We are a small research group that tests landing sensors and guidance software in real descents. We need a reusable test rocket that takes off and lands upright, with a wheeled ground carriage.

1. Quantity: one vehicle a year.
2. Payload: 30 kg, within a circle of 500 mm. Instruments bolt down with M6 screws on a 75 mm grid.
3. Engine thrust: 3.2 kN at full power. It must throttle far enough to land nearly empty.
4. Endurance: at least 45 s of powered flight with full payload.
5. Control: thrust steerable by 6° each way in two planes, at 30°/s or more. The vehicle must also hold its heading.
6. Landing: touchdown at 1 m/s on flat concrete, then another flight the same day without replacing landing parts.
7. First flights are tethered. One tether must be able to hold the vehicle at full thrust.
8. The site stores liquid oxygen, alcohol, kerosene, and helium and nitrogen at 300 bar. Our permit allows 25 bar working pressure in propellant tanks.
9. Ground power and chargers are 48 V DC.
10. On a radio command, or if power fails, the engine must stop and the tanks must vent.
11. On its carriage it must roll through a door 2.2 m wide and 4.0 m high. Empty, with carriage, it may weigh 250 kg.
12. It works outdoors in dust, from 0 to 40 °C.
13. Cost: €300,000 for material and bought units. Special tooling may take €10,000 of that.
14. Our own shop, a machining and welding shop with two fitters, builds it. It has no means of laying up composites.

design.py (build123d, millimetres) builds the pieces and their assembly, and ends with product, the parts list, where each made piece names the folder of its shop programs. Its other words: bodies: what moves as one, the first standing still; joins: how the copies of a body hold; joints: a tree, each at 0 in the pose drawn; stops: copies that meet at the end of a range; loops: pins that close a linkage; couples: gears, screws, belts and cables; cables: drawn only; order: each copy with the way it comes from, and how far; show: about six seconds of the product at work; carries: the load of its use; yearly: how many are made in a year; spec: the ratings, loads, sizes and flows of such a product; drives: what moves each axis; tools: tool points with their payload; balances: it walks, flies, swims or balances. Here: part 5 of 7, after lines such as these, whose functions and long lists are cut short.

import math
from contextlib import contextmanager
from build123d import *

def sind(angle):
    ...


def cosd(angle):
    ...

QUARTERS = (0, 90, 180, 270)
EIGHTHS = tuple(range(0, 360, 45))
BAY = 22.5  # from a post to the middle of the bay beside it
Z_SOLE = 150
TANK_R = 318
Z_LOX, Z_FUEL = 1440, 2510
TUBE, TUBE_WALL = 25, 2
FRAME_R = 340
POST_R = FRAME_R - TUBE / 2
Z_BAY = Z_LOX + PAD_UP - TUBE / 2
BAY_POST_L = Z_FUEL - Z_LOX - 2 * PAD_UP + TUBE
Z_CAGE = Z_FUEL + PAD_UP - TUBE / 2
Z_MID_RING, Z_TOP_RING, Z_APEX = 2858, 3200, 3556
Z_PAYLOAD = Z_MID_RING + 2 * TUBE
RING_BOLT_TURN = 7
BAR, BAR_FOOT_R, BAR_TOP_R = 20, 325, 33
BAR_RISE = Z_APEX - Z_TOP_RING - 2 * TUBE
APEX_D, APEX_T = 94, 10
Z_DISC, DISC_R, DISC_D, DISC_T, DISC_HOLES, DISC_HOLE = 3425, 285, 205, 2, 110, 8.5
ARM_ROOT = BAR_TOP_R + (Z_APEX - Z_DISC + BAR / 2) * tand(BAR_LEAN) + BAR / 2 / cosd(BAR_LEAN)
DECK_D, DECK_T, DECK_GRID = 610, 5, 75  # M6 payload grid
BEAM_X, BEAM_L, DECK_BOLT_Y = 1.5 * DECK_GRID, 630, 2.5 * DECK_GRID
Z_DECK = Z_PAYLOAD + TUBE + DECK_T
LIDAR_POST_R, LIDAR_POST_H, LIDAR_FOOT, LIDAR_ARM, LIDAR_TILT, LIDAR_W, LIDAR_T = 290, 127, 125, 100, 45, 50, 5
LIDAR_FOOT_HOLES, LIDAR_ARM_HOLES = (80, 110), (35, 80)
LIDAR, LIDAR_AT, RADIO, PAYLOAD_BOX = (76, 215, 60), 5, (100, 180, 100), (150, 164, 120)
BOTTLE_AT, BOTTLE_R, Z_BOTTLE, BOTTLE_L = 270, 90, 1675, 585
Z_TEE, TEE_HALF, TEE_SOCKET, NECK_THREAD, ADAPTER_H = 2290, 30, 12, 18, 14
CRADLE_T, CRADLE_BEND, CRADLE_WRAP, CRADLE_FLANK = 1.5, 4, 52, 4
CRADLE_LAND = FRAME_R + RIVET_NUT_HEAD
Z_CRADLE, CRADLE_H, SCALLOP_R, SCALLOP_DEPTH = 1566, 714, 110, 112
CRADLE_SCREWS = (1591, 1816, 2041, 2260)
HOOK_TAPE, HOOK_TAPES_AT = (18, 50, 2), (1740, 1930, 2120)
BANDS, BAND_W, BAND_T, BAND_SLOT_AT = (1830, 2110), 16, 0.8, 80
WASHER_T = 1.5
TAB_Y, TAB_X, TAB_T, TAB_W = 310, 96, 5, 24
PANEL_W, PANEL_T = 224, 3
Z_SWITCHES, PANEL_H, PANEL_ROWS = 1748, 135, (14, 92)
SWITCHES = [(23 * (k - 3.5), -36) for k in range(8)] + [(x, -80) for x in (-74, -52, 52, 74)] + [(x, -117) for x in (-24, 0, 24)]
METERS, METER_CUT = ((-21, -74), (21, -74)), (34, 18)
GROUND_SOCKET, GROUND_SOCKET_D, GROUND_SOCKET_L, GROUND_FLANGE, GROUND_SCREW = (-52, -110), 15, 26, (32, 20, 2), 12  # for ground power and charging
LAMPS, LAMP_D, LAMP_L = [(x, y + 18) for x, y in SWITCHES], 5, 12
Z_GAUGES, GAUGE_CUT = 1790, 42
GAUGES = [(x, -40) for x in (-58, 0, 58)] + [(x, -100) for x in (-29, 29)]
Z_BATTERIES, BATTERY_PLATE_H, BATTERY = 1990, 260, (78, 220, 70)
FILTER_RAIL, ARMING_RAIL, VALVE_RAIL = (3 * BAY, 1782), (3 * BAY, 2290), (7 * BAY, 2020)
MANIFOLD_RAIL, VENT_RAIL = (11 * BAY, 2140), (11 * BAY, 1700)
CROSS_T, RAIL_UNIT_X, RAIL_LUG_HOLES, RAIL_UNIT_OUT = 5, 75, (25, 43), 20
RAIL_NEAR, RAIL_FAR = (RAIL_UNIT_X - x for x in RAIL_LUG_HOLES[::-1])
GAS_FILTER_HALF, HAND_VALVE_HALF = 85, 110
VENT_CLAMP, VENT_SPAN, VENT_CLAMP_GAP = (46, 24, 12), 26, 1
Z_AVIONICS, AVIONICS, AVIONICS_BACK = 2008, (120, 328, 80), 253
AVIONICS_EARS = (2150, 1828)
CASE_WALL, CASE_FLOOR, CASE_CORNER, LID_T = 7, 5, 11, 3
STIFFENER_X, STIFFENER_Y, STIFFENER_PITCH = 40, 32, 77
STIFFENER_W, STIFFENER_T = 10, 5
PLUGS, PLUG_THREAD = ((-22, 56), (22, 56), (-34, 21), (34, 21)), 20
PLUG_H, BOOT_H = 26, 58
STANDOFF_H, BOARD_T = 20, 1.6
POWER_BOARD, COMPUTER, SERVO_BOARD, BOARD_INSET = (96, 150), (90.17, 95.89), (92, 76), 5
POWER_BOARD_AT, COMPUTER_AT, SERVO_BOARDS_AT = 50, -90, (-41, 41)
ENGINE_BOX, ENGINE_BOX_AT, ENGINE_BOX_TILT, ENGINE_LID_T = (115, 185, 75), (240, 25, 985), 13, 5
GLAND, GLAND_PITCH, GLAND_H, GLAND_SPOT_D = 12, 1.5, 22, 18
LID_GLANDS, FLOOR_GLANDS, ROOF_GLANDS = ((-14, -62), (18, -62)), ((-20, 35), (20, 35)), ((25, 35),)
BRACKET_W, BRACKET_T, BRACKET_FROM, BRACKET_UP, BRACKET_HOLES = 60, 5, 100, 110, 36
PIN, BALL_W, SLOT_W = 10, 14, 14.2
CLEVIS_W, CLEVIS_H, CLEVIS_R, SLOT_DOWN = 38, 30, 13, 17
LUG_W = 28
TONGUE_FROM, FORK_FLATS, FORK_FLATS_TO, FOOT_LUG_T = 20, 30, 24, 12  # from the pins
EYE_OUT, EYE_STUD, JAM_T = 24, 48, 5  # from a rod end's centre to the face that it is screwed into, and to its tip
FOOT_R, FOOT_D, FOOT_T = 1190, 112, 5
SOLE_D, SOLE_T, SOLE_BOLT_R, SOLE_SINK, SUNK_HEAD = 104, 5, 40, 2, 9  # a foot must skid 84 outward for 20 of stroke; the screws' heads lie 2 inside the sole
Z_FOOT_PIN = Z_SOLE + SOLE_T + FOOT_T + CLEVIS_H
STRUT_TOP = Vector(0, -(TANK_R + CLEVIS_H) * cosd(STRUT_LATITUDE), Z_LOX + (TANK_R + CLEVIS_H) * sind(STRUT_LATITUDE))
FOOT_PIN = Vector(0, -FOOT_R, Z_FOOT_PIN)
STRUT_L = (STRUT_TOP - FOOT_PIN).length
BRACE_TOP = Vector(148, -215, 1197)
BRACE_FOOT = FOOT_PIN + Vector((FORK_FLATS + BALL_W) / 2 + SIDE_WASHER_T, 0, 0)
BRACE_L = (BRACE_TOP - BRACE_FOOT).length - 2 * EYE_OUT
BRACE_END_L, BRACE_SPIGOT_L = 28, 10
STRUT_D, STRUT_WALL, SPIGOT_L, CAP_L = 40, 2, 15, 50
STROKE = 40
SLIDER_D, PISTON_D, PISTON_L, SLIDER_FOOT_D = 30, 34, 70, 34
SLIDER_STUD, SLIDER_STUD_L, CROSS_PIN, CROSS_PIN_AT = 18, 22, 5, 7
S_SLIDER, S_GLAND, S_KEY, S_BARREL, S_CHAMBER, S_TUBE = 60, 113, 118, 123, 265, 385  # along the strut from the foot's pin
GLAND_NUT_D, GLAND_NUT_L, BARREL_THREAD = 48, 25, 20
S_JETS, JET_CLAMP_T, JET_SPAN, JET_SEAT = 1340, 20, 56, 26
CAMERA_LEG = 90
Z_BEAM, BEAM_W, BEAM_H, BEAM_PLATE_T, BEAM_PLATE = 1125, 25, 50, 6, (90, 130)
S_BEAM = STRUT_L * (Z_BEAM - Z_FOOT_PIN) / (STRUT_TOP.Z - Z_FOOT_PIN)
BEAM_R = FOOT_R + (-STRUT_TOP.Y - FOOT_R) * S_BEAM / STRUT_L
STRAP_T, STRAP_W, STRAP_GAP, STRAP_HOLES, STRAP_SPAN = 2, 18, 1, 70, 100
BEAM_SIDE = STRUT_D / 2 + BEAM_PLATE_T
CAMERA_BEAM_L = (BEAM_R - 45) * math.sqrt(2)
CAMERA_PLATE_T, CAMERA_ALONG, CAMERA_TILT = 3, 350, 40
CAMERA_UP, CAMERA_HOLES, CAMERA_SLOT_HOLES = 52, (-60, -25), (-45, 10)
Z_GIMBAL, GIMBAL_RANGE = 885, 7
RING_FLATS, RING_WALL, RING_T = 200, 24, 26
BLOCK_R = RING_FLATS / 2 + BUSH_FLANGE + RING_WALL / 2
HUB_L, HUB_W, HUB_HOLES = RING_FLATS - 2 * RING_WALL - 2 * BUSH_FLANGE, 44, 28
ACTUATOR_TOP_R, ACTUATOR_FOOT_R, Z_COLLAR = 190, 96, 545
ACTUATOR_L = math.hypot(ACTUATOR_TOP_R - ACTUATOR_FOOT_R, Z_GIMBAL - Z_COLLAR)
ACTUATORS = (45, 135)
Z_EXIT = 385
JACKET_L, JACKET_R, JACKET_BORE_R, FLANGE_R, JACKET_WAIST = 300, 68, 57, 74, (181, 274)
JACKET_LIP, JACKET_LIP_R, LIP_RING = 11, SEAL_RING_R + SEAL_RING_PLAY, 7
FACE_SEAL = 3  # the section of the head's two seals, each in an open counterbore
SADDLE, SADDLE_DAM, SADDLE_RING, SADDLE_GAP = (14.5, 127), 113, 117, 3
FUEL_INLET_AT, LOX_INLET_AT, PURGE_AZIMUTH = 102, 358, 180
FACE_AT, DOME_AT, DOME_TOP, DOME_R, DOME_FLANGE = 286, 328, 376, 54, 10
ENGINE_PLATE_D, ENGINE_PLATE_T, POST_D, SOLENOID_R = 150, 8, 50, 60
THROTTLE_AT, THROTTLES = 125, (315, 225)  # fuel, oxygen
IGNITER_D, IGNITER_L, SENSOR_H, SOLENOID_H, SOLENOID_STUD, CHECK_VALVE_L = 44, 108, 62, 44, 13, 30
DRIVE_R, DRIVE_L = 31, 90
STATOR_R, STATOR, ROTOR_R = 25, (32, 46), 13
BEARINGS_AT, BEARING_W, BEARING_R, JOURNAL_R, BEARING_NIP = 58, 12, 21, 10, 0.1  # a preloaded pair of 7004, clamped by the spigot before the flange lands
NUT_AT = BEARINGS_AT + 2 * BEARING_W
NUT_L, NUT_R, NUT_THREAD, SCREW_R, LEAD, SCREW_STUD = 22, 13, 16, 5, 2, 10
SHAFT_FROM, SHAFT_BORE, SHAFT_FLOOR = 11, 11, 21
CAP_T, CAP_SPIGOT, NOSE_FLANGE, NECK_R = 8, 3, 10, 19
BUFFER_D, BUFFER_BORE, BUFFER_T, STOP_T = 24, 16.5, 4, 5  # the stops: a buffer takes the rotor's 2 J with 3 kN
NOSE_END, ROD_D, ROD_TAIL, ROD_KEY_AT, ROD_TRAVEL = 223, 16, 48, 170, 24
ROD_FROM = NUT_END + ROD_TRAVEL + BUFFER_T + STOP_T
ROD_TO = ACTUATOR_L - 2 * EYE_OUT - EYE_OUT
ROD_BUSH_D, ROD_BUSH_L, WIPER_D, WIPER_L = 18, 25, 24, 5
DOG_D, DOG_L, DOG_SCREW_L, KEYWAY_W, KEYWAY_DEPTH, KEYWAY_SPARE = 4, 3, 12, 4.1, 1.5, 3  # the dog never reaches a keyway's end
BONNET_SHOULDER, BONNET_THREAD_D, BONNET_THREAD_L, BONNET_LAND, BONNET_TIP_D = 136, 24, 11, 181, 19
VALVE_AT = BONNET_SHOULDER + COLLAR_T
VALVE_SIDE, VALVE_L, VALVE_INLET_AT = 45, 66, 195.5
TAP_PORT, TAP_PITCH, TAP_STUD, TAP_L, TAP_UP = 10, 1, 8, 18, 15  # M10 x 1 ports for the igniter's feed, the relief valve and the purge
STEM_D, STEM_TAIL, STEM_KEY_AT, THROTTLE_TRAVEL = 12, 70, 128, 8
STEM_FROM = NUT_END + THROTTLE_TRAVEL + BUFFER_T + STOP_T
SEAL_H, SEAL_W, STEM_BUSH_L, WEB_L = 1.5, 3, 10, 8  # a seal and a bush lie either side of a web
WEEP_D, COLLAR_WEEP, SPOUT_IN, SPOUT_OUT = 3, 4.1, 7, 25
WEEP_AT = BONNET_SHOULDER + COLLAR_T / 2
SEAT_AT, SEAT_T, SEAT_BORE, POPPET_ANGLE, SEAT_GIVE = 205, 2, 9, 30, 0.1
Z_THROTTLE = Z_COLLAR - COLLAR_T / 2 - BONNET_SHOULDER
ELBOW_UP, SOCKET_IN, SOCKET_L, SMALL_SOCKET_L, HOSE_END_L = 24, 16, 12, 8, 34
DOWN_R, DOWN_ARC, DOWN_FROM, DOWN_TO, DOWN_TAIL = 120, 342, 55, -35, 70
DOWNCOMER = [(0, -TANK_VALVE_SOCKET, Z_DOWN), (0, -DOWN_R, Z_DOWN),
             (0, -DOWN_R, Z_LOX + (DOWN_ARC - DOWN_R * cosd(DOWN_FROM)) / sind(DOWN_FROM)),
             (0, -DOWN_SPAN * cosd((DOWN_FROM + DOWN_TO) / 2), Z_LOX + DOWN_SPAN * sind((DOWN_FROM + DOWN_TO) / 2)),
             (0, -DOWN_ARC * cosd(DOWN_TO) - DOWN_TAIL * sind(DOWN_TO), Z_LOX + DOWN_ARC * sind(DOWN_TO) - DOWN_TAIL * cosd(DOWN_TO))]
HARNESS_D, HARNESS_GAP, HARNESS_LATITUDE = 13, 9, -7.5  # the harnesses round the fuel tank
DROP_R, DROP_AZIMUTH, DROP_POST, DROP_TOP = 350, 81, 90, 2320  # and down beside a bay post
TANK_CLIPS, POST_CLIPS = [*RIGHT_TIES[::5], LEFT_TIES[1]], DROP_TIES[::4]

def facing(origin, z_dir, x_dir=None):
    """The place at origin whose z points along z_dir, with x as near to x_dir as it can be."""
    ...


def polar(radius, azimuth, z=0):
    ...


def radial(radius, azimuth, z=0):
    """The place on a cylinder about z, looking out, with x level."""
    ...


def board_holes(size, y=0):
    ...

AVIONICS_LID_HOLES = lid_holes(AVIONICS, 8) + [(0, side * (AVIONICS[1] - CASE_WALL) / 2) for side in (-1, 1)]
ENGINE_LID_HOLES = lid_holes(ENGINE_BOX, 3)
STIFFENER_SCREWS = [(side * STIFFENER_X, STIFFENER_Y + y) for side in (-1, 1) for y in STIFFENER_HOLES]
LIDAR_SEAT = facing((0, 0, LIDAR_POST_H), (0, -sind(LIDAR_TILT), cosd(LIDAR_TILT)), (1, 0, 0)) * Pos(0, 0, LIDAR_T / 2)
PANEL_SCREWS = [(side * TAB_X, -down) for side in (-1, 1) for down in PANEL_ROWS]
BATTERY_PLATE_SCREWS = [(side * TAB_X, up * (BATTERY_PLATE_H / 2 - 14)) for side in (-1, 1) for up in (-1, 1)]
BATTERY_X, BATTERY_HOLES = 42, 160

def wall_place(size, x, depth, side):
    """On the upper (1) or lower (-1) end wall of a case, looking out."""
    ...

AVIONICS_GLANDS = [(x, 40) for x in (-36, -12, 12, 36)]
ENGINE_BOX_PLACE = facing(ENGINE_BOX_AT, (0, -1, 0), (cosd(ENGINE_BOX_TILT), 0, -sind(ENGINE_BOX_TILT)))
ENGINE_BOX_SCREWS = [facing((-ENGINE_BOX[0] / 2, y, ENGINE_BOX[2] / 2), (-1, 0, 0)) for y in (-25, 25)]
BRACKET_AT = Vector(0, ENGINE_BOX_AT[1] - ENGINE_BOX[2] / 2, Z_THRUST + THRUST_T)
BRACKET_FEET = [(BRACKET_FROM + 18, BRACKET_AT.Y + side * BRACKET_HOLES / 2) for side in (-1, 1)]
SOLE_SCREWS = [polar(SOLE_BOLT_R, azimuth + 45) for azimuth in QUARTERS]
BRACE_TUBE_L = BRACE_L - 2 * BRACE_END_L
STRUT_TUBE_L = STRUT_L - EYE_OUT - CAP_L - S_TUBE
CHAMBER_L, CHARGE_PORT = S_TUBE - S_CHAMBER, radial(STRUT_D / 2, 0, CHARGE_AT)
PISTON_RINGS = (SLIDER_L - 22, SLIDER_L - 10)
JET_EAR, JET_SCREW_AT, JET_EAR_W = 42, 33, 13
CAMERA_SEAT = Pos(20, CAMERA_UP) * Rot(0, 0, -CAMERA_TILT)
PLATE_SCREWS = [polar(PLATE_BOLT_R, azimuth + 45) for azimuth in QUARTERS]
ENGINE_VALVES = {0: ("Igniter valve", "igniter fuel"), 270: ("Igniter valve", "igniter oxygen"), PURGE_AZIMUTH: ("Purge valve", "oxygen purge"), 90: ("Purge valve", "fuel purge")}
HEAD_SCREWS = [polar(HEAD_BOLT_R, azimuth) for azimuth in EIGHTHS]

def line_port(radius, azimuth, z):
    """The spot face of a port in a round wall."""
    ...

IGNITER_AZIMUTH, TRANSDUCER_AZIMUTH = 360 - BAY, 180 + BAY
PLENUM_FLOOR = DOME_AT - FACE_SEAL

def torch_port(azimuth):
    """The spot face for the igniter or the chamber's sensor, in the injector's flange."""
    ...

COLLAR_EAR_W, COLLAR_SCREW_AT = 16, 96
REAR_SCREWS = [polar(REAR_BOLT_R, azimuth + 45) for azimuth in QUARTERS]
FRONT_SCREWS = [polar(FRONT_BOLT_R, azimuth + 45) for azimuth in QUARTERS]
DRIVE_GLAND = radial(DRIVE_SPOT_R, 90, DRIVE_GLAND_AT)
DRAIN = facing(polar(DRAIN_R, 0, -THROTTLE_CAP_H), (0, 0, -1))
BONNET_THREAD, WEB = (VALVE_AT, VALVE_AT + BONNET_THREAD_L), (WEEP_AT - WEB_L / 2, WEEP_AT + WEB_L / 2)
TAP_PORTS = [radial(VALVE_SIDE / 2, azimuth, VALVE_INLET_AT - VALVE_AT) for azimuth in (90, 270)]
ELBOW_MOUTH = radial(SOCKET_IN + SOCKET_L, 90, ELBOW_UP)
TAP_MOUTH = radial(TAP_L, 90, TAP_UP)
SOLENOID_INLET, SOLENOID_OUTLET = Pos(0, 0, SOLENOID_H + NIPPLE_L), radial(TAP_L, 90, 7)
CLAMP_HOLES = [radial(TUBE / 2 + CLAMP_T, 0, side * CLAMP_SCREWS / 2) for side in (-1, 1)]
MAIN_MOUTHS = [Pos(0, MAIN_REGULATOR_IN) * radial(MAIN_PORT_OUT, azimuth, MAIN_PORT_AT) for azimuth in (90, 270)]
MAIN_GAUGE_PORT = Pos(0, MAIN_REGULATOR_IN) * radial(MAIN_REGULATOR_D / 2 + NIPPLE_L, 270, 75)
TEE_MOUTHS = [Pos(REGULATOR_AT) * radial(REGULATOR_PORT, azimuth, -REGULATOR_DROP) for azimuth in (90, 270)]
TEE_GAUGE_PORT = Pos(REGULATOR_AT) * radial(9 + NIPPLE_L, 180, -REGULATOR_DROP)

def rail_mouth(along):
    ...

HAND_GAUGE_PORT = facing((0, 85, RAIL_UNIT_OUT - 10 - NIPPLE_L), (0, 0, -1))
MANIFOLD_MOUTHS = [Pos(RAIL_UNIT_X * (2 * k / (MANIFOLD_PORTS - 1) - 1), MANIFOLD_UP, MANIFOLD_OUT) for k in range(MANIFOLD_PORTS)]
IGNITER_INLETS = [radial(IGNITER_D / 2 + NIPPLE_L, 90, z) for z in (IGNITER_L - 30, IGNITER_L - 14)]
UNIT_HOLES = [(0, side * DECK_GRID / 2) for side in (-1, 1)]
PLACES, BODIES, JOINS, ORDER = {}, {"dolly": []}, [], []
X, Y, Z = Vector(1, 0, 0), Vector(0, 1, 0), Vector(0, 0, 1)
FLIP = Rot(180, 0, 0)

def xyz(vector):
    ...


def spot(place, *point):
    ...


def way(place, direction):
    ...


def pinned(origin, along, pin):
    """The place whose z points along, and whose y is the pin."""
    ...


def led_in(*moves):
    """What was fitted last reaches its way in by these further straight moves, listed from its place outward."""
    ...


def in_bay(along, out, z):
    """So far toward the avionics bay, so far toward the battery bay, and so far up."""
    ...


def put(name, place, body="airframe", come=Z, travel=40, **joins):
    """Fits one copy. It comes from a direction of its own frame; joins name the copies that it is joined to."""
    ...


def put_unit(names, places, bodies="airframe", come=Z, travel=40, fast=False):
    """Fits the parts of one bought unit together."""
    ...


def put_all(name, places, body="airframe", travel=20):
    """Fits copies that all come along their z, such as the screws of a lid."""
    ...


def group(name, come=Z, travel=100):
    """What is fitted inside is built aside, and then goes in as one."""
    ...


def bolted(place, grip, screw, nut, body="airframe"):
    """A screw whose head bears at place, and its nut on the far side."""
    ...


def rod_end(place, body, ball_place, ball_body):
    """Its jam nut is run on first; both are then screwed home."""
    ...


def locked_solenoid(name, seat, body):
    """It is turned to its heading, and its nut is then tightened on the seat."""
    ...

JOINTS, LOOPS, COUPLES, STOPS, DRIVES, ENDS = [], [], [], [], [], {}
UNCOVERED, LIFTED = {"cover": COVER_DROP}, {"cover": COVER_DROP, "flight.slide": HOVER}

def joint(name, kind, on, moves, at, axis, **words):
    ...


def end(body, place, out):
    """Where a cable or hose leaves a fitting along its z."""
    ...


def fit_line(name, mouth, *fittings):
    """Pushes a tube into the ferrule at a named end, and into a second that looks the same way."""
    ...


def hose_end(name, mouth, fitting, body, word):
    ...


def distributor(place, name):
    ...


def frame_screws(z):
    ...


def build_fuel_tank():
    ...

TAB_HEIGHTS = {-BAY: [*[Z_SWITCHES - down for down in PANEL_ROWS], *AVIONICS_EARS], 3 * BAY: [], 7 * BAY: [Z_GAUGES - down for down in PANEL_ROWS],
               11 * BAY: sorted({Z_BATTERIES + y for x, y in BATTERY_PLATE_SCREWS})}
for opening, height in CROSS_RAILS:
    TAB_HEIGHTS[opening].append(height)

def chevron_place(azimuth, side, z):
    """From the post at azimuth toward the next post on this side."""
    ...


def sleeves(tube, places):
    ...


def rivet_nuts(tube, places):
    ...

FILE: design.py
def two_posts(name, azimuth, z, heights):
    """Two posts 45 degrees apart, welded to each other by chevrons."""
    first, bars = put(name, Rot(0, 0, azimuth) * Pos(0, -POST_R, z)), {}
    for height in heights:
        bars[height, 1] = put("Chevron bar", chevron_place(azimuth, 1, height), weld=first)
        bars[height, -1] = put("Chevron bar", chevron_place(azimuth + 45, -1, height), come=-Z, weld=bars[height, 1])
    second = put(name, Rot(0, 0, azimuth + 45) * Pos(0, -POST_R, z), come=X, weld=[bars[height, -1] for height in heights])
    for post, turn in ((first, azimuth), (second, azimuth + 45)):
        sleeves(post, [radial(POST_R, turn, height) for height in heights])
    return first, second, bars


def rail_screws(place):
    """Gives the middle of the rail's outer face."""
    put_all("Screw M5x10", [place * Pos(side * TAB_X, 0, CROSS_T) for side in (-1, 1)])
    return place * Pos(0, 0, CROSS_T)


def cross_rail(opening, z):
    put("Cross rail", radial(TAB_Y, opening, z))
    return rail_screws(radial(TAB_Y, opening, z))


def rail_seat(face, side):
    return face * Pos(side * RAIL_UNIT_X, 0) * Rot(0, 0, 90 + 90 * side)


def hang_on_rail(kind, face, side, half, name):
    seat = rail_seat(face, side)
    unit = put(kind, seat)
    put_all("Screw M5x8", [seat * Pos(x, 0, 3) for x in RAIL_LUG_HOLES])
    ENDS[f"{name}, upper"], ENDS[f"{name}, lower"] = (end("airframe", seat * rail_mouth(up * side * half), 0) for up in (-1, 1))
    return unit


SMALL = (["Regulator", "Regulator tee"], TEE_MOUTHS, TEE_GAUGE_PORT)
MAIN = (["Main regulator", "Main regulator ports"], MAIN_MOUTHS, MAIN_GAUGE_PORT)


def regulator(kind, place, name, line, bar):
    """It slides along its bar on to its line, and is then clamped."""
    names, (inlet, outlet), gauge_port = kind
    plate = put("Clamp plate", place * radial(TUBE / 2, 180), come=Y)
    body, ports = put_unit(names, place, come=-X, travel=SOCKET_L + 2, fast=True)
    put_all("Screw M5x35", [place * hole for hole in CLAMP_HOLES], travel=37)
    JOINS.extend([[ports, line, "crimp"], [body, bar, "clamp"], [plate, bar, "clamp"]])
    for word, port in (("inlet", inlet), ("outlet", outlet), ("gauge", gauge_port)):
        ENDS[f"{name} {word}"] = end("airframe", place * port, 0)
    return ports


def build_gas_system(bars, low, high):
    """It goes in ahead of the bottles. Each fitting is pushed on to the tube before it; a tube with both ends toward one side goes in last."""
    face = cross_rail(*VALVE_RAIL)
    supply, charging = (hang_on_rail("Hand valve", face, side, HAND_VALVE_HALF, f"{name} valve") for side, name in ((-1, "supply"), (1, "charging")))
    ENDS["supply gauge"] = end("airframe", rail_seat(face, -1) * HAND_GAUGE_PORT, 0)
    strainer = hang_on_rail("Helium filter", cross_rail(*FILTER_RAIL), -1, GAS_FILTER_HALF, "filter")
    fit_line("Filter line", "filter, lower", strainer, supply)
    seat = radial(TAB_Y, *MANIFOLD_RAIL) * Rot(0, 180, 0)
    manifold = put("Helium manifold", seat, come=-Z, travel=SOCKET_L + 2, crimp=fit_line("Manifold line", "filter, upper", strainer))
    cross_rail(*MANIFOLD_RAIL)
    put_all("Screw M5x8", [seat * Pos(side * RAIL_FAR, 0, 3) for side in (-1, 1)])
    ENDS.update({f"manifold {k + 1}": end("airframe", seat * mouth, 0) for k, mouth in enumerate(MANIFOLD_MOUTHS)})
    for name, kind, port, azimuth, side, z, along in (("jet", SMALL, 2, 270, -1, high, 65), ("pilot", SMALL, 3, 270, 1, high, 75), ("fuel", SMALL, 4, 90, 1, high, 75), ("main", MAIN, 5, 180, 1, low, 100)):
        place = Rot(0, 0, azimuth + (45 if side < 0 else 0)) * Pos(side * (TUBE / 2 + along), -POST_R, z)
        ports = regulator(kind, place, f"{name} regulator", fit_line(f"{name.capitalize()} regulator line", f"manifold {port}", manifold), bars[azimuth][z, side])
    fit_line("Oxygen pressure line", "oxygen pressure", "Oxygen vent valve-1", ports)
    return supply, charging


def build_vents():
    """The oxygen's vent and relief leave by the battery bay, where nobody has work, and blow toward the ground."""
    with group("vent rail", polar(1, VENT_RAIL[0])):
        put("Cross rail", place := radial(TAB_Y, *VENT_RAIL))
        distributor(place * Rot(0, 180, 0), "pilot distributor")
    outer = rail_screws(place)
    lines = [fit_line("Oxygen relief line", "oxygen relief", "Tank relief valve-1"), fit_line("Oxygen vent line", "oxygen pressure vent", "Oxygen vent valve-1")]
    seat = outer * Pos(RAIL_FAR, 0)
    put("Vent clamp", seat, come=-Y, travel=VENT_CLAMP[1] + 4, clamp=lines)
    led_in(in_bay(0, -10, 0), in_bay(-80, 0, 0), in_bay(0, 100, 0))
    put("Vent clamp", seat * Pos(0, 0, 2 * VENT_CLAMP[2]) * FLIP, come=-Z, clamp=lines)
    put("Screw M5x30", seat * Pos(0, 0, 2 * VENT_CLAMP[2]))
    fit_line("Fuel vent line", "fuel pressure vent", "Pressure valve-1")
    fit_line("Fuel relief line", "fuel relief", "Tank relief valve-2")


def build_bay():
    low, high = Z_BAY + TUBE / 2, Z_BAY + BAY_POST_L - TUBE / 2
    bars = {}
    for azimuth in QUARTERS:
        with group(f"bay frame {azimuth}", polar(1, azimuth + BAY)):
            first, second, bars[azimuth] = two_posts("Bay post", azimuth, Z_BAY, (low, high))
            for post, opening, side in ((first, azimuth - BAY, 1), (second, (azimuth + 3 * BAY + BAY) % 360 - BAY, -1)):
                for z in TAB_HEIGHTS[opening]:
                    put("Frame tab", Rot(0, 0, opening) * facing((side * TAB_X, TAB_T / 2 - TAB_Y, z), -Y, X * side), come=-X, weld=post)
            for post, turn in ((first, azimuth), (second, azimuth + 45)):
                rivet_nuts(post, [radial(FRAME_R, turn, z) for z in CRADLE_SCREWS])
    frame_screws(low)
    hand_valves = build_gas_system(bars, low, high)
    for azimuth in QUARTERS:
        cradle = Rot(0, 0, azimuth + BAY) * Pos(0, -BOTTLE_AT)
        with group(f"bottle {azimuth}", polar(1, azimuth + BAY), 2 * BOTTLE_R):
            skin = put("Cradle", cradle * Pos(0, 0, Z_CRADLE))
            for post in {azimuth, azimuth + 45} & {2 * BAY, 4 * BAY}:
                JOINS.extend([tape, skin, "glue"] for tape in put_all("Hook tape", [radial(CRADLE_LAND + CRADLE_T, post, z) for z in HOOK_TAPES_AT]))
            bottle = put("Helium bottle", cradle * Pos(0, 0, Z_BOTTLE), come=Y, travel=BOTTLE_R)
            for z in BANDS:
                put("Bottle band", cradle * Pos(0, 0, z), come="wound", clamp=bottle)
            put("Neck adapter", cradle * Pos(0, 0, Z_BOTTLE + BOTTLE_L), travel=20)
        for post in (azimuth, azimuth + 45):
            put_all("Penny washer", [radial(CRADLE_LAND + CRADLE_T, post, z) for z in CRADLE_SCREWS])
            put_all("Screw M5x12", [radial(CRADLE_LAND + CRADLE_T + WASHER_T, post, z) for z in CRADLE_SCREWS])
    with group("helium manifold", Z, 160):
        line, tees = [], []
        for azimuth in (9 * BAY, 13 * BAY, BAY, 5 * BAY):
            tees.append(put("Bottle tee", Rot(0, 0, azimuth) * Pos(0, -BOTTLE_AT, Z_BOTTLE + BOTTLE_L), come=X, crimp=line))
            if azimuth != 5 * BAY:
                line = put("Helium line", Rot(0, 0, azimuth) * Pos(0, 0, Z_TEE), come=X, crimp=tees[-1])
        for name, mouth, azimuth, side, tee, valve in zip(("Supply line", "Charging line"), ("ring's end", "ring's start"), (5 * BAY, 9 * BAY), (90, 270), (tees[-1], tees[0]), hand_valves):
            ENDS[mouth] = end("airframe", Rot(0, 0, azimuth) * Pos(0, -BOTTLE_AT) * radial(0, side, Z_TEE), TEE_HALF)
            fit_line(name, mouth, tee, valve)
    with group("fuel tank", Z, 2 * TANK_R):
        valve = build_fuel_tank()
    frame_screws(high)
    fit_line("Fuel pressure line", "fuel pressure", "Gas elbow-1", "Regulator tee-3")
    with group("downcomer", polar(1, 11 * BAY), 350):
        line = put("Fuel downcomer", Rot(0, 0, 11 * BAY), crimp=valve)
        tail = Rot(0, 0, 11 * BAY) * facing(DOWNCOMER[-1], Vector(DOWNCOMER[-1]) - Vector(DOWNCOMER[-2]))
        hose_end("Fuel hose end", tail * Pos(0, 0, 2 * SOCKET_L), put("Hose coupling", tail, crimp=line), "airframe", "fuel hose")
    put("Line tie", Rot(0, 0, 11 * BAY - 90) * Pos(DOWN_ARC, 0, Z_LOX), come="tied", tie=[line, "Line stay-1"])
    build_vents()


def panel_screws(place, spots):
    put_all("Screw M5x8", [place * Pos(x, y, PANEL_T) for x, y in spots])


def mount_board(name, place, size, y, level=0):
    foot = CASE_FLOOR + level * (STANDOFF_H + BOARD_T)
    put_all("Standoff", [place * Pos(*hole, foot) for hole in board_holes(size, y)], travel=80)
    put(name, place * Pos(0, y, foot + STANDOFF_H), travel=70)
    return [place * Pos(*hole, foot + STANDOFF_H + BOARD_T) for hole in board_holes(size, y)]


def gland(place, name, body="airframe"):
    put("Cable gland", place, body, travel=20)
    ENDS[name] = end(body, place, GLAND_H)
    ENDS[f"{name}, inside"] = end(body, place * FLIP, 8)


AVIONICS_PLACE = radial(AVIONICS_BACK, -BAY, Z_AVIONICS)


def build_avionics():
    place, ears = AVIONICS_PLACE, []
    with group("avionics", polar(1, -BAY)):
        case = put("Avionics case", place)
        for name, z in zip(("Upper ear", "Lower ear"), AVIONICS_EARS):
            for side in (-1, 1):
                put(name, Rot(0, 0, -BAY) * facing((side * TAB_X, -TAB_Y - PANEL_T / 2, z), -Y * side, X * side), come=X, weld=case)
                ears.append((side * TAB_X, z))
        for name, size, y in (("Power board", POWER_BOARD, POWER_BOARD_AT), ("Flight computer", COMPUTER, COMPUTER_AT)):
            put_all("Screw M3x6", mount_board(name, place, size, y), travel=60)
        for k, plug in enumerate(PLUGS):
            put_unit(["Harness plug", "Harness boot"], place * wall_place(AVIONICS, *plug, 1))
            ENDS[f"plug {k + 1}"] = end("airframe", place * wall_place(AVIONICS, *plug, 1), BOOT_H)
            ENDS[f"plug {k + 1}, inside"] = end("airframe", place * wall_place(AVIONICS, *plug, 1) * FLIP, CASE_WALL)
        for k, hole in enumerate(AVIONICS_GLANDS):
            gland(place * wall_place(AVIONICS, *hole, -1), f"avionics gland {k + 1}")
        with group("avionics lid", way(place, Z), 20):
            put("Avionics lid", place * Pos(0, 0, AVIONICS[2]))
            for side in (-1, 1):
                put("Lid stiffener", place * Pos(side * STIFFENER_X, STIFFENER_Y, AVIONICS[2] - STIFFENER_T), come=-Z)
            put_all("Screw M3x8", [place * Pos(*hole, AVIONICS[2] + LID_T) for hole in STIFFENER_SCREWS])
        put_all("Screw M3x8", [place * Pos(*hole, AVIONICS[2] + LID_T) for hole in AVIONICS_LID_HOLES])
    panel_screws(radial(TAB_Y, -BAY), ears)


def girth_place(azimuth):
    """On the harness round the fuel tank: z runs along it, and y away from the tank."""
    out, up = (polar(cosd(angle), azimuth, sind(angle)) for angle in (HARNESS_LATITUDE, HARNESS_LATITUDE + 90))
    return facing(Z * Z_FUEL + out * (TANK_R + HARNESS_GAP), polar(1, azimuth + 90), up)


def build_harness_clips():
    for azimuth in TANK_CLIPS:
        put("Tank clip", girth_place(azimuth), come=Y, travel=10, glue="Tank half-3")
    for z in POST_CLIPS:
        put("Post clip", Rot(0, 0, DROP_POST) * Pos(0, -POST_R, z), come=-Y, glue=f"Bay post-{DROP_POST // 45 + 1}")


def build_panels():
    place = radial(TAB_Y, -BAY, Z_SWITCHES)
    with group("switch panel", polar(1, -BAY)):
        panel = put("Switch panel", place)
        for switch in SWITCHES:
            put("Toggle switch", place * Pos(*switch), come=-Z)
        put_all("Switch nut", [place * Pos(*switch, PANEL_T) for switch in SWITCHES], travel=30)
        JOINS.extend([lamp, panel, "glue"] for lamp in put_all("Panel lamp", [place * Pos(*lamp, PANEL_T) for lamp in LAMPS]))
        for meter in METERS:
            put("Panel meter", place * Pos(*meter, PANEL_T), snap=panel)
        inlet = place * Pos(*GROUND_SOCKET, PANEL_T)
        put("Ground socket", inlet)
        put_all("Screw M3x6", [inlet * Pos(side * GROUND_SCREW, 0, GROUND_FLANGE[2]) for side in (-1, 1)])
    panel_screws(place, PANEL_SCREWS)
    place = radial(TAB_Y, 7 * BAY, Z_GAUGES)
    with group("gauge panel", polar(1, 7 * BAY)):
        panel = put("Gauge panel", place)
        for gauge in GAUGES:
            JOINS.append([put_unit(["Gauge", "Gauge dial"], place * Pos(*gauge, PANEL_T), travel=50, fast=True)[0], panel, "clamp"])
    panel_screws(place, PANEL_SCREWS)
    place = radial(TAB_Y, 11 * BAY, Z_BATTERIES)
    with group("batteries", polar(1, 11 * BAY)):
        put("Battery plate", place)
        for x in (-BATTERY_X, BATTERY_X):
            put("Battery", place * Pos(x, 0) * FLIP)
            put_all("Screw M5x10", [place * Pos(x, side * BATTERY_HOLES / 2, PANEL_T) for side in (-1, 1)])
    panel_screws(place, BATTERY_PLATE_SCREWS)
    put_unit(["Arming plug", "Streamer"], cross_rail(*ARMING_RAIL) * Pos(-RAIL_FAR, 0))
    put_unit(["Arming plug", "Streamer"], radial(TAB_Y + CROSS_T, *VALVE_RAIL))


# ---------------------------------------------------------------- cage, payload and pyramid
RING_BOLTS = [polar(POST_R, azimuth + RING_BOLT_TURN) for azimuth in EIGHTHS]
DECK_PLACE = Rot(0, 0, 45) * Pos(0, 0, Z_DECK)
LIDAR_PLACE = Rot(0, 0, 45 + BAY) * Pos(0, -LIDAR_POST_R, Z_DECK)


def cage_ring(z, **joins):
    return sleeves(put("Cage ring", Pos(0, 0, z), **joins), [Pos(bolt + Z * (z + TUBE / 2)) for bolt in RING_BOLTS])


def ring_bolts(z):
    for bolt in RING_BOLTS:
        bolted(Pos(bolt + Z * (z + 2 * TUBE)), 2 * TUBE, "Screw M6x60", "Lock nut M6")


def build_deck():
    put("Deck", DECK_PLACE * Pos(0, 0, -DECK_T))
    radio = DECK_PLACE * Pos(DECK_BOLT_Y, 0)
    put("Radio", radio * Pos(0, 0, -DECK_T) * FLIP)
    put_all("Screw M6x12", [radio * Pos(*hole) for hole in UNIT_HOLES])
    payload = DECK_PLACE * Pos(-2 * DECK_GRID, DECK_GRID)
    put("Payload box", payload)
    put_all("Screw M6x12", [payload * Pos(x - DECK_GRID / 2, y, -DECK_T) * FLIP for x, y in UNIT_HOLES])
    put("Lidar bracket", LIDAR_PLACE)
    put_all("Screw M5x10", [LIDAR_PLACE * Pos(0, y, LIDAR_T) for y in LIDAR_FOOT_HOLES])


def build_cage():
    with group("cage", Z, Z_MID_RING - Z_CAGE):
        ring = cage_ring(Z_MID_RING)
        for azimuth in QUARTERS:
            with group(f"cage frame {azimuth}", -Z):
                JOINS.extend([post, ring, "weld"] for post in two_posts("Cage post", azimuth - 45, Z_CAGE, [Z_CAGE + TUBE / 2])[:2])
    frame_screws(Z_CAGE + TUBE / 2)
    with group("payload cage"):
        ring = cage_ring(Z_MID_RING + TUBE)
        posts = [put("Payload post", Rot(0, 0, azimuth) * Pos(0, -POST_R, Z_PAYLOAD), weld=ring) for azimuth in EIGHTHS]
        for side in (-1, 1):
            beam = put("Deck beam", DECK_PLACE * facing((side * BEAM_X, 0, -DECK_T - TUBE / 2), Y, X), come=-Y, weld=ring)
            sleeves(beam, [DECK_PLACE * Pos(side * BEAM_X, y, -DECK_T - TUBE / 2) for y in (-DECK_BOLT_Y, DECK_BOLT_Y)])
        cage_ring(Z_TOP_RING, weld=posts)
        with group("deck", Z, 450):
            build_deck()
        for x in (-BEAM_X, BEAM_X):
            for y in (-DECK_BOLT_Y, DECK_BOLT_Y):
                bolted(DECK_PLACE * Pos(x, y), DECK_T + TUBE, "Screw M6x40", "Lock nut M6")
        put_unit(["Lidar", "Lidar window"], LIDAR_PLACE * LIDAR_SEAT * Pos(0, LIDAR_AT), come=Z - Y, travel=200)
        for y in LIDAR_ARM_HOLES:
            put("Screw M5x12", LIDAR_PLACE * LIDAR_SEAT * Pos(0, y, -LIDAR_T) * FLIP, travel=15)
    ring_bolts(Z_MID_RING)
    with group("pyramid"):
        ring, bars = cage_ring(Z_TOP_RING + TUBE), []
        for azimuth in QUARTERS:
            foot, top = polar(BAR_FOOT_R, azimuth + BAY, Z_APEX - BAR_RISE), polar(BAR_TOP_R, azimuth + BAY, Z_APEX)
            bars.append(put("Pyramid bar", facing((foot + top) / 2, top - foot, -Z), come=-X, weld=ring))
        put("Apex plate", Pos(0, 0, Z_APEX), weld=bars)
        arm = put("Antenna arm", facing(polar(ARM_ROOT, 9 * BAY, Z_DISC - BAR / 2), polar(1, 9 * BAY), Z), weld=bars[2])
        put("Lifting eye", Pos(0, 0, Z_APEX + APEX_T) * Rot(0, 0, -60))
        put("Eye nut", Pos(0, 0, Z_APEX) * FLIP)
        seat = Rot(0, 0, 9 * BAY) * Pos(0, -DISC_R, Z_DISC)
        holes = [seat * Pos(0, side * DISC_HOLES / 2) for side in (-1, 1)]
        rivet_nuts(arm, holes)
        disc = put("Antenna disc", seat)
        put_all("Penny washer", [hole * Pos(0, 0, DISC_T) for hole in holes])
        put_all("Screw M5x12", [hole * Pos(0, 0, DISC_T + WASHER_T) for hole in holes])
        put("GPS antenna", seat * Pos(0, 0, DISC_T), glue=disc)
    ring_bolts(Z_TOP_RING)


# ---------------------------------------------------------------- legs
def brace_top(side):
    return Vector(side * BRACE_TOP.X, BRACE_TOP.Y, BRACE_TOP.Z)


def pin_bolt(place, grip, bolt, body):
    """Through a fork whose pin lies along the y of place."""
    bolted(place * facing(Y * grip / 2, Y), grip, bolt, "Lock nut M10", body)


STRUT_PLACE = pinned(FOOT_PIN, STRUT_TOP - FOOT_PIN, X)
BEAM_PLATE_PLACE = STRUT_PLACE * facing((0, BEAM_PLATE_T - BEAM_SIDE, S_BEAM), -Y, X)


def build_camera(leg, body, tube):
    seat = leg * BEAM_PLATE_PLACE
    beam = leg * facing((-BEAM_SIDE, -BEAM_R, Z_BEAM), Y - X, -X - Y)
    face = beam * facing((BEAM_W / 2, 0, CAMERA_ALONG), X, -Z)
    with group("camera beam", way(seat, Z), 15):
        plate = put("Beam plate", seat, body)
        put("Camera beam", beam, body, weld=plate)
        for x in CAMERA_SLOT_HOLES[::-1]:
            put("Slot nut", face * Pos(x, BEAM_H / 4, -2), body, -X, CAMERA_BEAM_L - CAMERA_ALONG + 30)
        put("Camera plate", face, body)
        put_all("Screw M5x10", [face * Pos(x, BEAM_H / 4, CAMERA_PLATE_T) for x in CAMERA_SLOT_HOLES], body)
        put("Camera", face * CAMERA_SEAT * Pos(0, 0, CAMERA_PLATE_T), body)
        put_all("Screw M5x10", [face * CAMERA_SEAT * Pos(x, 0) * FLIP for x in CAMERA_HOLES], body)
    for y in (-STRAP_SPAN / 2, STRAP_SPAN / 2):
        put("Beam strap", seat * Pos(0, y), body, -Z, STRUT_D + 5, clamp=tube)
        put_all("Screw M6x10", [seat * Pos(side * STRAP_HOLES / 2, y, -STRAP_GAP - STRAP_T) * FLIP for side in (-1, 1)], body)


KEY_SIDE = Rot(0, 0, 180)  # the slider's key lies opposite the tether's eye
FOOT_SWING = [-136.5, 67]  # the pad lays itself flat on the ground; at these angles its lug meets the fork

def build_leg(number, azimuth):
    leg = Rot(0, 0, azimuth)
    strut, slider, sole = (f"{name} {number}" for name in ("strut", "slider", "foot"))
    along = lambda s: leg * STRUT_PLACE * Pos(0, 0, s)
    foot, out, pin = leg * pinned(FOOT_PIN, Z, X), -way(along(0), Z), way(leg, X)
    with group(strut, out, 40):
        barrel = put("Damper barrel", along(S_BARREL), strut)
        put("Tether clamp", along(S_GLAND + GLAND_NUT_L + 4), strut, travel=150, clamp=barrel)
        chamber = put("Gas chamber", along(S_CHAMBER), strut, weld=barrel)
        tube = put("Strut tube", along(S_TUBE), strut, weld=chamber)
        put("Strut cap", along(S_TUBE + STRUT_TUBE_L), strut, weld=tube)
        if number % 2:
            clamp = along(S_JETS) * Rot(0, 0, 90)
            put("Jet clamp", clamp, strut, travel=STRUT_L - S_JETS + 30, clamp=tube)
            put("Screw M5x25", clamp * facing((JET_EAR_W, JET_SCREW_AT, 0), X), strut)
            for side in (-1, 1):
                jet = locked_solenoid("Roll jet", clamp * facing((side * JET_SPAN / 2, -JET_SEAT, 0), -Y, X * side), strut)
                ENDS[f"jet {number} {side}"] = end(strut, jet, SOLENOID_H)
        put("Charging valve", along(S_CHAMBER) * CHARGE_PORT, strut)
        with group(slider, out, PISTON_L + 10):
            piston = put("Slider", along(S_SLIDER) * KEY_SIDE, slider)
            for ring in PISTON_RINGS:
                put("Piston O-ring", along(S_SLIDER + ring), slider, "opened")
        nut = put("Gland nut", along(S_GLAND) * KEY_SIDE, strut, -Z, 90)
        dog_screw(along(0) * KEY_SIDE, SLIDER_D, S_KEY, strut)
        toe = put("Slider foot", along(0), slider, -Z)
        put("Dowel", along(S_SLIDER + CROSS_PIN_AT) * radial(0, 0), slider, press=[piston, toe])
    pin_bolt(along(STRUT_L), CLEVIS_W, "Bolt M10x50", "airframe")
    with group(sole, -Z, 40):
        pad = put("Foot pad", foot * Pos(0, 0, -CLEVIS_H - FOOT_T), sole)
        put("Foot lug", foot * radial(0, 0), sole, Y, weld=pad)
        underside = foot * Pos(0, 0, Z_SOLE - Z_FOOT_PIN)
        put("Foot sole", underside, sole, -Z)
        put_all("Sole screw", [underside * Pos(screw + Z * SOLE_SINK) * FLIP for screw in SOLE_SCREWS], sole)
    for side in (-1, 1):
        top, low, body = brace_top(side), Vector(side * BRACE_FOOT.X, BRACE_FOOT.Y, BRACE_FOOT.Z), f"brace {number}{'ab'[side > 0]}"
        brace, square = leg * pinned(low, top - low, X), leg * pinned(top, Z, X * side)
        put("Side washer", foot * facing(Y * side * FORK_FLATS / 2, Y * side), slider, travel=10)
        with group(body, way(leg, (0, -1, 1)), 60):
            start = brace * Pos(0, 0, EYE_OUT + BRACE_END_L)
            stem = put("Brace", start, body)
            for place in (start * FLIP, start * Pos(0, 0, BRACE_TUBE_L)):
                put("Brace end", place, body, weld=stem)
            rod_end(brace * FLIP, body, leg * pinned(low, Z, X), slider)
            rod_end(brace * Pos(0, 0, BRACE_L + 2 * EYE_OUT), body, square, "airframe")
        pin_bolt(square, LUG_W, "Bolt M10x40", "airframe")
        joint(body, "ball", "airframe", body, spot(leg, top), way(leg, low - top), range={"tilt": [-10, 10], "lean": [-10, 10], "turn": [-5, 5]}, after=LIFTED)
        LOOPS.append({"between": [body, slider], "at": xyz(spot(leg, low)), "axis": xyz(pin), "type": "ball"})
    pin_bolt(foot, 2 * BRACE_FOOT.X + BALL_W, "Bolt M10x80", slider)
    joint(f"leg {number} strut", "hinge", "airframe", strut, spot(leg, STRUT_TOP), pin, after=LIFTED)
    joint(f"leg {number} damper", "slide", strut, slider, spot(along(S_BARREL), 0, 0, 0), -out, range=[0, STROKE], after=LIFTED, holds_by="load")
    joint(sole, "hinge", slider, sole, foot.position, pin, range=FOOT_SWING, after=LIFTED, holds_by="load")
    STOPS.extend([{"joint": f"leg {number} damper", "at": 0, "between": [piston, nut]}, {"joint": f"leg {number} damper", "at": STROKE, "between": [piston, barrel]}])
    if azimuth == CAMERA_LEG:
        build_camera(leg, strut, tube)


# ---------------------------------------------------------------- linear drives, engine and gimbal
# The ball screw's rating, not the motor, bounds the peak force; the servo boards limit the current to suit.
MOTOR_RATED, MOTOR_PEAK, MOTOR_RPM, SCREW_EFFICIENCY, SCREW_LIMIT = 0.42, 1.2, 3800, 0.9, 2400
DRIVE_RATED = round(MOTOR_RATED * SCREW_EFFICIENCY * 2000 * math.pi / LEAD)
DRIVE_PEAK = min(round(MOTOR_PEAK * SCREW_EFFICIENCY * 2000 * math.pi / LEAD), SCREW_LIMIT)
DRIVE_SPEED = round(MOTOR_RPM / 60 * LEAD)


def build_drive(name, kind, place, case, rod, rod_from):
    """Motor, bearings, ball screw, encoder, cap and stops; the rod and what guides it follow."""
    rotor, back = f"{name} rotor", -way(place, Z)
    housing = put("Drive housing", place, case)
    motor = place * Pos(0, 0, STATOR[1]) * FLIP
    stator = put_unit(["Motor stator", "Motor windings", "Motor leads"], motor, case, travel=60)[0]
    JOINS.append([stator, housing, "glue"])
    rings = [put_unit(["Bearing outer ring", "Bearing inner ring"], place * Pos(0, 0, BEARINGS_AT + k * BEARING_W), [case, rotor]) for k in (0, 1)]
    with group(rotor, back, DRIVE_L):
        shaft = put("Rotor shaft", place, rotor)
        magnets = put("Motor rotor", motor, rotor, glue=shaft)
        put("Encoder magnet", place * Pos(0, 0, SHAFT_FROM - 1), rotor, -Z, glue=shaft)
    JOINS.extend([inner, shaft, "press"] for outer, inner in rings)
    nut, screw = put_unit([f"{kind} ball nut", f"{kind} ball screw"], place, [rotor, rod], travel=50)
    JOINS.append([nut, shaft, "glue"])  # screwed home with retaining compound, as the screw's stud is in its rod
    with group(f"{name} cap", back, 20):
        cap = put(f"{kind} cap", place, case)
        put("Encoder", place * Pos(0, 0, CAP_SPIGOT), case, glue=cap)
    put_all("Screw M3x14", [place * facing(screw_ - Z * CAP_T, -Z) for screw_ in REAR_SCREWS], case)
    if kind == "Throttle":
        put("Breather", place * DRAIN, case, travel=10)
    with group(f"{name} stop", -back, 30):
        washer = put("Stop washer", place * Pos(0, 0, rod_from - STOP_T), rod)
        buffers = [put("Buffer", place * Pos(0, 0, rod_from - STOP_T) * FLIP, rod, glue=washer)]
        if kind == "Actuator":
            buffers.append(put("Buffer", place * Pos(0, 0, rod_from), rod, glue=washer))
    joint(rotor, "hinge", case, rotor, place.position, -back)
    COUPLES.append({"follows": rotor, "drive": name, "ratio": -360 / LEAD, "between": [nut, screw], "unit": True})
    return housing, [stator, magnets], nut, buffers


def dog_screw(place, rod_d, key_at, body):
    put("Dog screw", place * radial(rod_d / 2 - KEYWAY_DEPTH + 0.2 + DOG_SCREW_L, 90, key_at), body, travel=20)


def close_drive(name, kind, place, case, housing, key_at, rod_d):
    put_all("Screw M4x20", [place * Pos(screw + Z * (DRIVE_L + NOSE_FLANGE)) for screw in FRONT_SCREWS], case, 25)
    dog_screw(place, rod_d, key_at, case)
    put(f"{kind} sleeve", place, case, Z if kind == "Throttle" else -Z, 170 if kind == "Throttle" else 155, press=housing)
    gland(place * DRIVE_GLAND, name, case)


def build_actuator(name, azimuth):
    top, low, pin = polar(ACTUATOR_TOP_R, azimuth, Z_GIMBAL), polar(ACTUATOR_FOOT_R, azimuth, Z_COLLAR), polar(1, azimuth + 90)
    eye = pinned(top, low - top, pin)
    place, case, rod = eye * Pos(0, 0, 2 * EYE_OUT) * Rot(0, 0, 180), f"{name} case", f"{name} rod"
    with group(name, polar(1, azimuth), 60):
        housing, motor, nut, buffers = build_drive(name, "Actuator", place, case, rod, ROD_FROM)
        put("Push rod", place, rod)
        with group(f"{name} nose", low - top, ROD_TO - NUT_AT):
            nose = put("Actuator nose", place, case)
            put("Rod bush", place * Pos(0, 0, NOSE_END - WIPER_L - ROD_BUSH_L), case, press=nose)
            put("Rod wiper", place * Pos(0, 0, NOSE_END - WIPER_L), case, press=nose)
        close_drive(name, "Actuator", place, case, housing, ROD_KEY_AT, ROD_D)
        put("Nose sleeve", place, case, travel=180, press=nose)
        rod_end(eye * FLIP, case, eye, "airframe")
        rod_end(eye * Pos(0, 0, ACTUATOR_L), rod, eye * Pos(0, 0, ACTUATOR_L), "engine")
    for side in (-1, 1):
        put("Ball spacer", eye * facing(Y * side * (BALL_W / 2 + 0.05), Y * side, way(eye.inverse(), polar(1, azimuth))), come=X, travel=30)
    pin_bolt(eye, CLEVIS_W, "Bolt M10x50", "airframe")
    pin_bolt(eye * Pos(0, 0, ACTUATOR_L), CLEVIS_W, "Bolt M10x50", "engine")
    joint(f"{name} eye", "ball", "airframe", case, top, low - top, range={"tilt": [-10, 10], "lean": [-10, 10], "turn": [-10, 10]}, after=UNCOVERED)
    joint(name, "slide", case, rod, low, low - top, range=[-ROD_TRAVEL, ROD_TRAVEL], after=UNCOVERED)
    LOOPS.append({"between": [rod, "engine"], "at": xyz(low), "axis": xyz(pin), "type": "ball"})
    STOPS.extend([{"joint": name, "at": -ROD_TRAVEL, "between": [buffers[0], nut]}, {"joint": name, "at": ROD_TRAVEL, "between": [buffers[1], nose]}])
    return motor


def throttle_place(azimuth):
    return Pos(polar(THROTTLE_AT, azimuth, Z_THROTTLE)) * Rot(0, 0, azimuth)


def throttle_inlet(azimuth):
    return throttle_place(azimuth) * facing((0, -VALVE_SIDE / 2, VALVE_INLET_AT), -Y, Z)


def build_throttle(name, azimuth, line, port):
    place, stem = throttle_place(azimuth), f"{name} stem"
    with group(name, -Z, 80):
        housing, motor, nut, buffers = build_drive(name, "Throttle", place, "engine", stem, STEM_FROM)
        poppet = put("Poppet", place, stem)
        with group(f"{name} bonnet", Z, 135):
            bonnet = put("Throttle bonnet", place, "engine")
            for side, web in zip((-1, 1), WEB):
                put("Stem seal", place * Pos(0, 0, web + side * SEAL_W / 2), "engine", Z * side, 70)
                put("Stem bush", place * Pos(0, 0, web + side * (SEAL_W + STEM_BUSH_L / 2) - STEM_BUSH_L / 2), "engine", Z * side, 70, press=bonnet)
            put("Bonnet seal", place * Pos(0, 0, BONNET_LAND + SEAL_W / 2), "engine", travel=30)
        close_drive(name, "Throttle", place, "engine", housing, STEM_KEY_AT, STEM_D)
    with group(f"{name} body", Z, 75):
        body = put("Valve body", place * Pos(0, 0, VALVE_AT), "engine")
        seat = put("Valve seat", place * Pos(0, 0, SEAT_AT), "engine", -Z, 50, press=body)
        inlet = put("Elbow", throttle_inlet(azimuth), "engine")
        outlet = put("Elbow", facing(spot(place, 0, 0, VALVE_AT + VALVE_L), Z, -X), "engine")
    tap, relief = (place * Pos(0, 0, VALVE_AT) * side for side in TAP_PORTS)
    tap = facing(tap.position, way(tap, Z), Z)
    put("Tap union", tap, "engine", travel=TAP_STUD + 4)
    put("Line relief valve", relief, "engine", travel=TAP_STUD + 4)
    ENDS[f"{name} tap"] = end("engine", tap * TAP_MOUTH, 0)
    put("Weep spout", place * radial(NECK_R + 2 - SPOUT_IN, 0, WEEP_AT), "engine", travel=SPOUT_IN + 3, glue="Engine collar-1")
    put(line, Pos(), "engine", -X, crimp=[outlet, put("Union", port, "engine")])
    hose_end(f"{name.split()[0].capitalize()} hose end", throttle_inlet(azimuth) * ELBOW_MOUTH, inlet, "engine", f"{name} inlet")
    joint(name, "slide", "engine", stem, spot(place, 0, 0, SEAT_AT), -Z, range=[0, THROTTLE_TRAVEL])
    COUPLES[-1]["ratio"] *= -1
    STOPS.extend([{"joint": name, "at": 0, "between": [poppet, seat]}, {"joint": name, "at": THROTTLE_TRAVEL, "between": [buffers[0], nut]}])
    DRIVES.append({"joint": name, "by": motor, "rated": DRIVE_RATED, "peak": DRIVE_PEAK, "speed": DRIVE_SPEED})


ENGINE_PLACE, GIMBAL_PLACE = Pos(0, 0, Z_EXIT), Pos(0, 0, Z_GIMBAL) * Rot(0, 0, ACTUATORS[0])


def build_engine():
    at = lambda z: ENGINE_PLACE * Pos(0, 0, z)
    jacket = put("Jacket", ENGINE_PLACE, "engine")
    put("Liner O-ring", at(LIP_RING), "engine", "opened")
    with group("liner", Z, JACKET_L):
        with group("brazed liner"):
            liner = put("Liner", ENGINE_PLACE, "engine")
            put("Liner barrel", ENGINE_PLACE, "engine", braze=liner)
            put("Seal ring", ENGINE_PLACE, "engine", -Z, braze=liner)
        for azimuth in (0, 180):
            put("Saddle", ENGINE_PLACE * Rot(0, 0, azimuth), "engine", X, 60, glue=liner)  # bedded on the cooled ribs in high-temperature silicone, which also seals both seams
        put("Saddle O-ring", at(SADDLE_RING), "engine", "opened")
    put("Liner gasket", at(FACE_AT), "engine")
    put("Fuel seal", at(JACKET_L - FACE_SEAL), "engine")
    put("Injector", ENGINE_PLACE, "engine")
    put("Plenum seal", at(PLENUM_FLOOR), "engine")
    put("Dome", ENGINE_PLACE, "engine", travel=60)
    put_all("Screw M6x50", [at(DOME_AT + DOME_FLANGE) * Pos(screw) for screw in HEAD_SCREWS], "engine", 55)
    collar = Pos(0, 0, Z_COLLAR)
    put("Engine collar", collar, "engine", -Z, 180, clamp=jacket)
    put("Screw M6x30", collar * facing((COLLAR_EAR_W, COLLAR_SCREW_AT, 0), X), "engine", travel=32)
    build_throttle("fuel throttle", THROTTLES[0], "Fuel loop", ENGINE_PLACE * line_port(JACKET_R, 270, FUEL_INLET_AT))
    build_throttle("oxygen throttle", THROTTLES[1], "Oxygen loop", ENGINE_PLACE * line_port(DOME_R, 270, LOX_INLET_AT))
    fed = {}
    for name, radius, z in (("fuel purge", JACKET_R, FUEL_INLET_AT), ("oxygen purge", DOME_R, LOX_INLET_AT)):
        port = ENGINE_PLACE * line_port(radius, PURGE_AZIMUTH, z)
        fed[name] = put("Check valve", port, "engine", travel=TAP_STUD + 4)
        ENDS[name] = end("engine", port, CHECK_VALVE_L)
    port = ENGINE_PLACE * torch_port(IGNITER_AZIMUTH)
    igniter = put("Igniter", port, "engine")
    put("Igniter sleeve", port * Pos(0, 0, 26), "engine", travel=100, press=igniter)
    ENDS["igniter"] = end("engine", port, IGNITER_L)
    for name, inlet in zip(("igniter fuel", "igniter oxygen"), IGNITER_INLETS[::-1]):
        fed[name], ENDS[name] = igniter, end("engine", port * inlet, 0)
    port = ENGINE_PLACE * torch_port(TRANSDUCER_AZIMUTH)
    put("Pressure sensor", port, "engine")
    ENDS["pressure sensor"] = end("engine", port, SENSOR_H)
    with group("engine mount"):
        plate = put("Engine plate", at(DOME_TOP), "engine")
        put("Thrust post", at(DOME_TOP + ENGINE_PLATE_T) * Rot(0, 0, ACTUATORS[0]), "engine", weld=plate)
    put_all("Screw M6x20", [at(DOME_TOP + ENGINE_PLATE_T) * Pos(screw) for screw in PLATE_SCREWS], "engine", 25)
    for azimuth, (kind, name) in ENGINE_VALVES.items():  # each valve's outlet looks the same way as the ferrule that it feeds
        place = locked_solenoid(kind, facing(polar(SOLENOID_R + 6, azimuth, Z_EXIT + DOME_TOP + ENGINE_PLATE_T), Z, ENDS[name][2]), "engine")
        fed[name] = fed[name], BODIES["engine"][-1]
        for word, port in (("in", SOLENOID_INLET), ("out", SOLENOID_OUTLET), ("lead", Pos(-9, 0, SOLENOID_H))):
            ENDS[f"{name} valve {word}"] = end("engine", place * port, 0)
    for number, liquid in enumerate(("fuel", "oxygen"), 1):
        fit_line(f"{liquid.capitalize()} tap line", f"{liquid} throttle tap", f"Tap union-{number}", f"Igniter valve-{number}")
    for name, fittings in fed.items():
        fit_line(f"{name.capitalize()} line", name, *fittings)
    with group("gimbal"):
        ring = put("Gimbal ring", GIMBAL_PLACE, "gimbal ring")
        for azimuth in (90, 270):
            put("Gimbal bush", GIMBAL_PLACE * radial(RING_FLATS / 2 - RING_WALL, azimuth) * FLIP, "gimbal ring", travel=15, press=ring)
        put("Gimbal hub", GIMBAL_PLACE, "engine")
        for azimuth in (90, 270):
            put("Shoulder screw", GIMBAL_PLACE * radial(HUB_L / 2, azimuth), "engine", travel=45)
        for azimuth in (0, 180):
            with group(f"pillow block {azimuth}", way(GIMBAL_PLACE, polar(1, azimuth))):
                block = put("Pillow block", GIMBAL_PLACE * radial(BLOCK_R, azimuth))
                put("Gimbal bush", GIMBAL_PLACE * radial(BLOCK_R - RING_WALL / 2, azimuth) * FLIP, press=block)
            put("Shoulder screw", GIMBAL_PLACE * radial(RING_FLATS / 2, azimuth), "gimbal ring", travel=45)
    put_all("Screw M8x45", [GIMBAL_PLACE * Pos(side * HUB_HOLES / 2, 0, RING_T / 2) for side in (-1, 1)], "engine", 50)


def build_engine_box():
    place = ENGINE_BOX_PLACE
    with group("engine box", X + Z * 0.2, 150):
        put("Engine box", place)
        for y in SERVO_BOARDS_AT:
            mount_board("Servo board", place, SERVO_BOARD, y)
            put_all("Screw M3x6", mount_board("Servo board", place, SERVO_BOARD, y, 1), travel=40)
        for side, holes, name in ((-1, FLOOR_GLANDS, "floor"), (1, ROOF_GLANDS, "roof")):
            for k, hole in enumerate(holes):
                gland(place * wall_place(ENGINE_BOX, *hole, side), f"{name} gland {k + 1}")
        put("Engine box lid", place * Pos(0, 0, ENGINE_BOX[2]))
        put_all("Screw M3x10", [place * Pos(*hole, ENGINE_BOX[2] + ENGINE_LID_T) for hole in ENGINE_LID_HOLES])
        for k, hole in enumerate(LID_GLANDS):
            gland(place * Pos(*hole, ENGINE_BOX[2] + ENGINE_LID_T), f"lid gland {k + 1}")
        put("Box bracket", Pos(BRACKET_AT), come=-X)
        put_all("Screw M5x12", [place * screw * Pos(0, 0, BRACKET_T) for screw in ENGINE_BOX_SCREWS])
    put_all("Screw M5x12", [Pos(*foot, BRACKET_AT.Z + BRACKET_T) for foot in BRACKET_FEET])
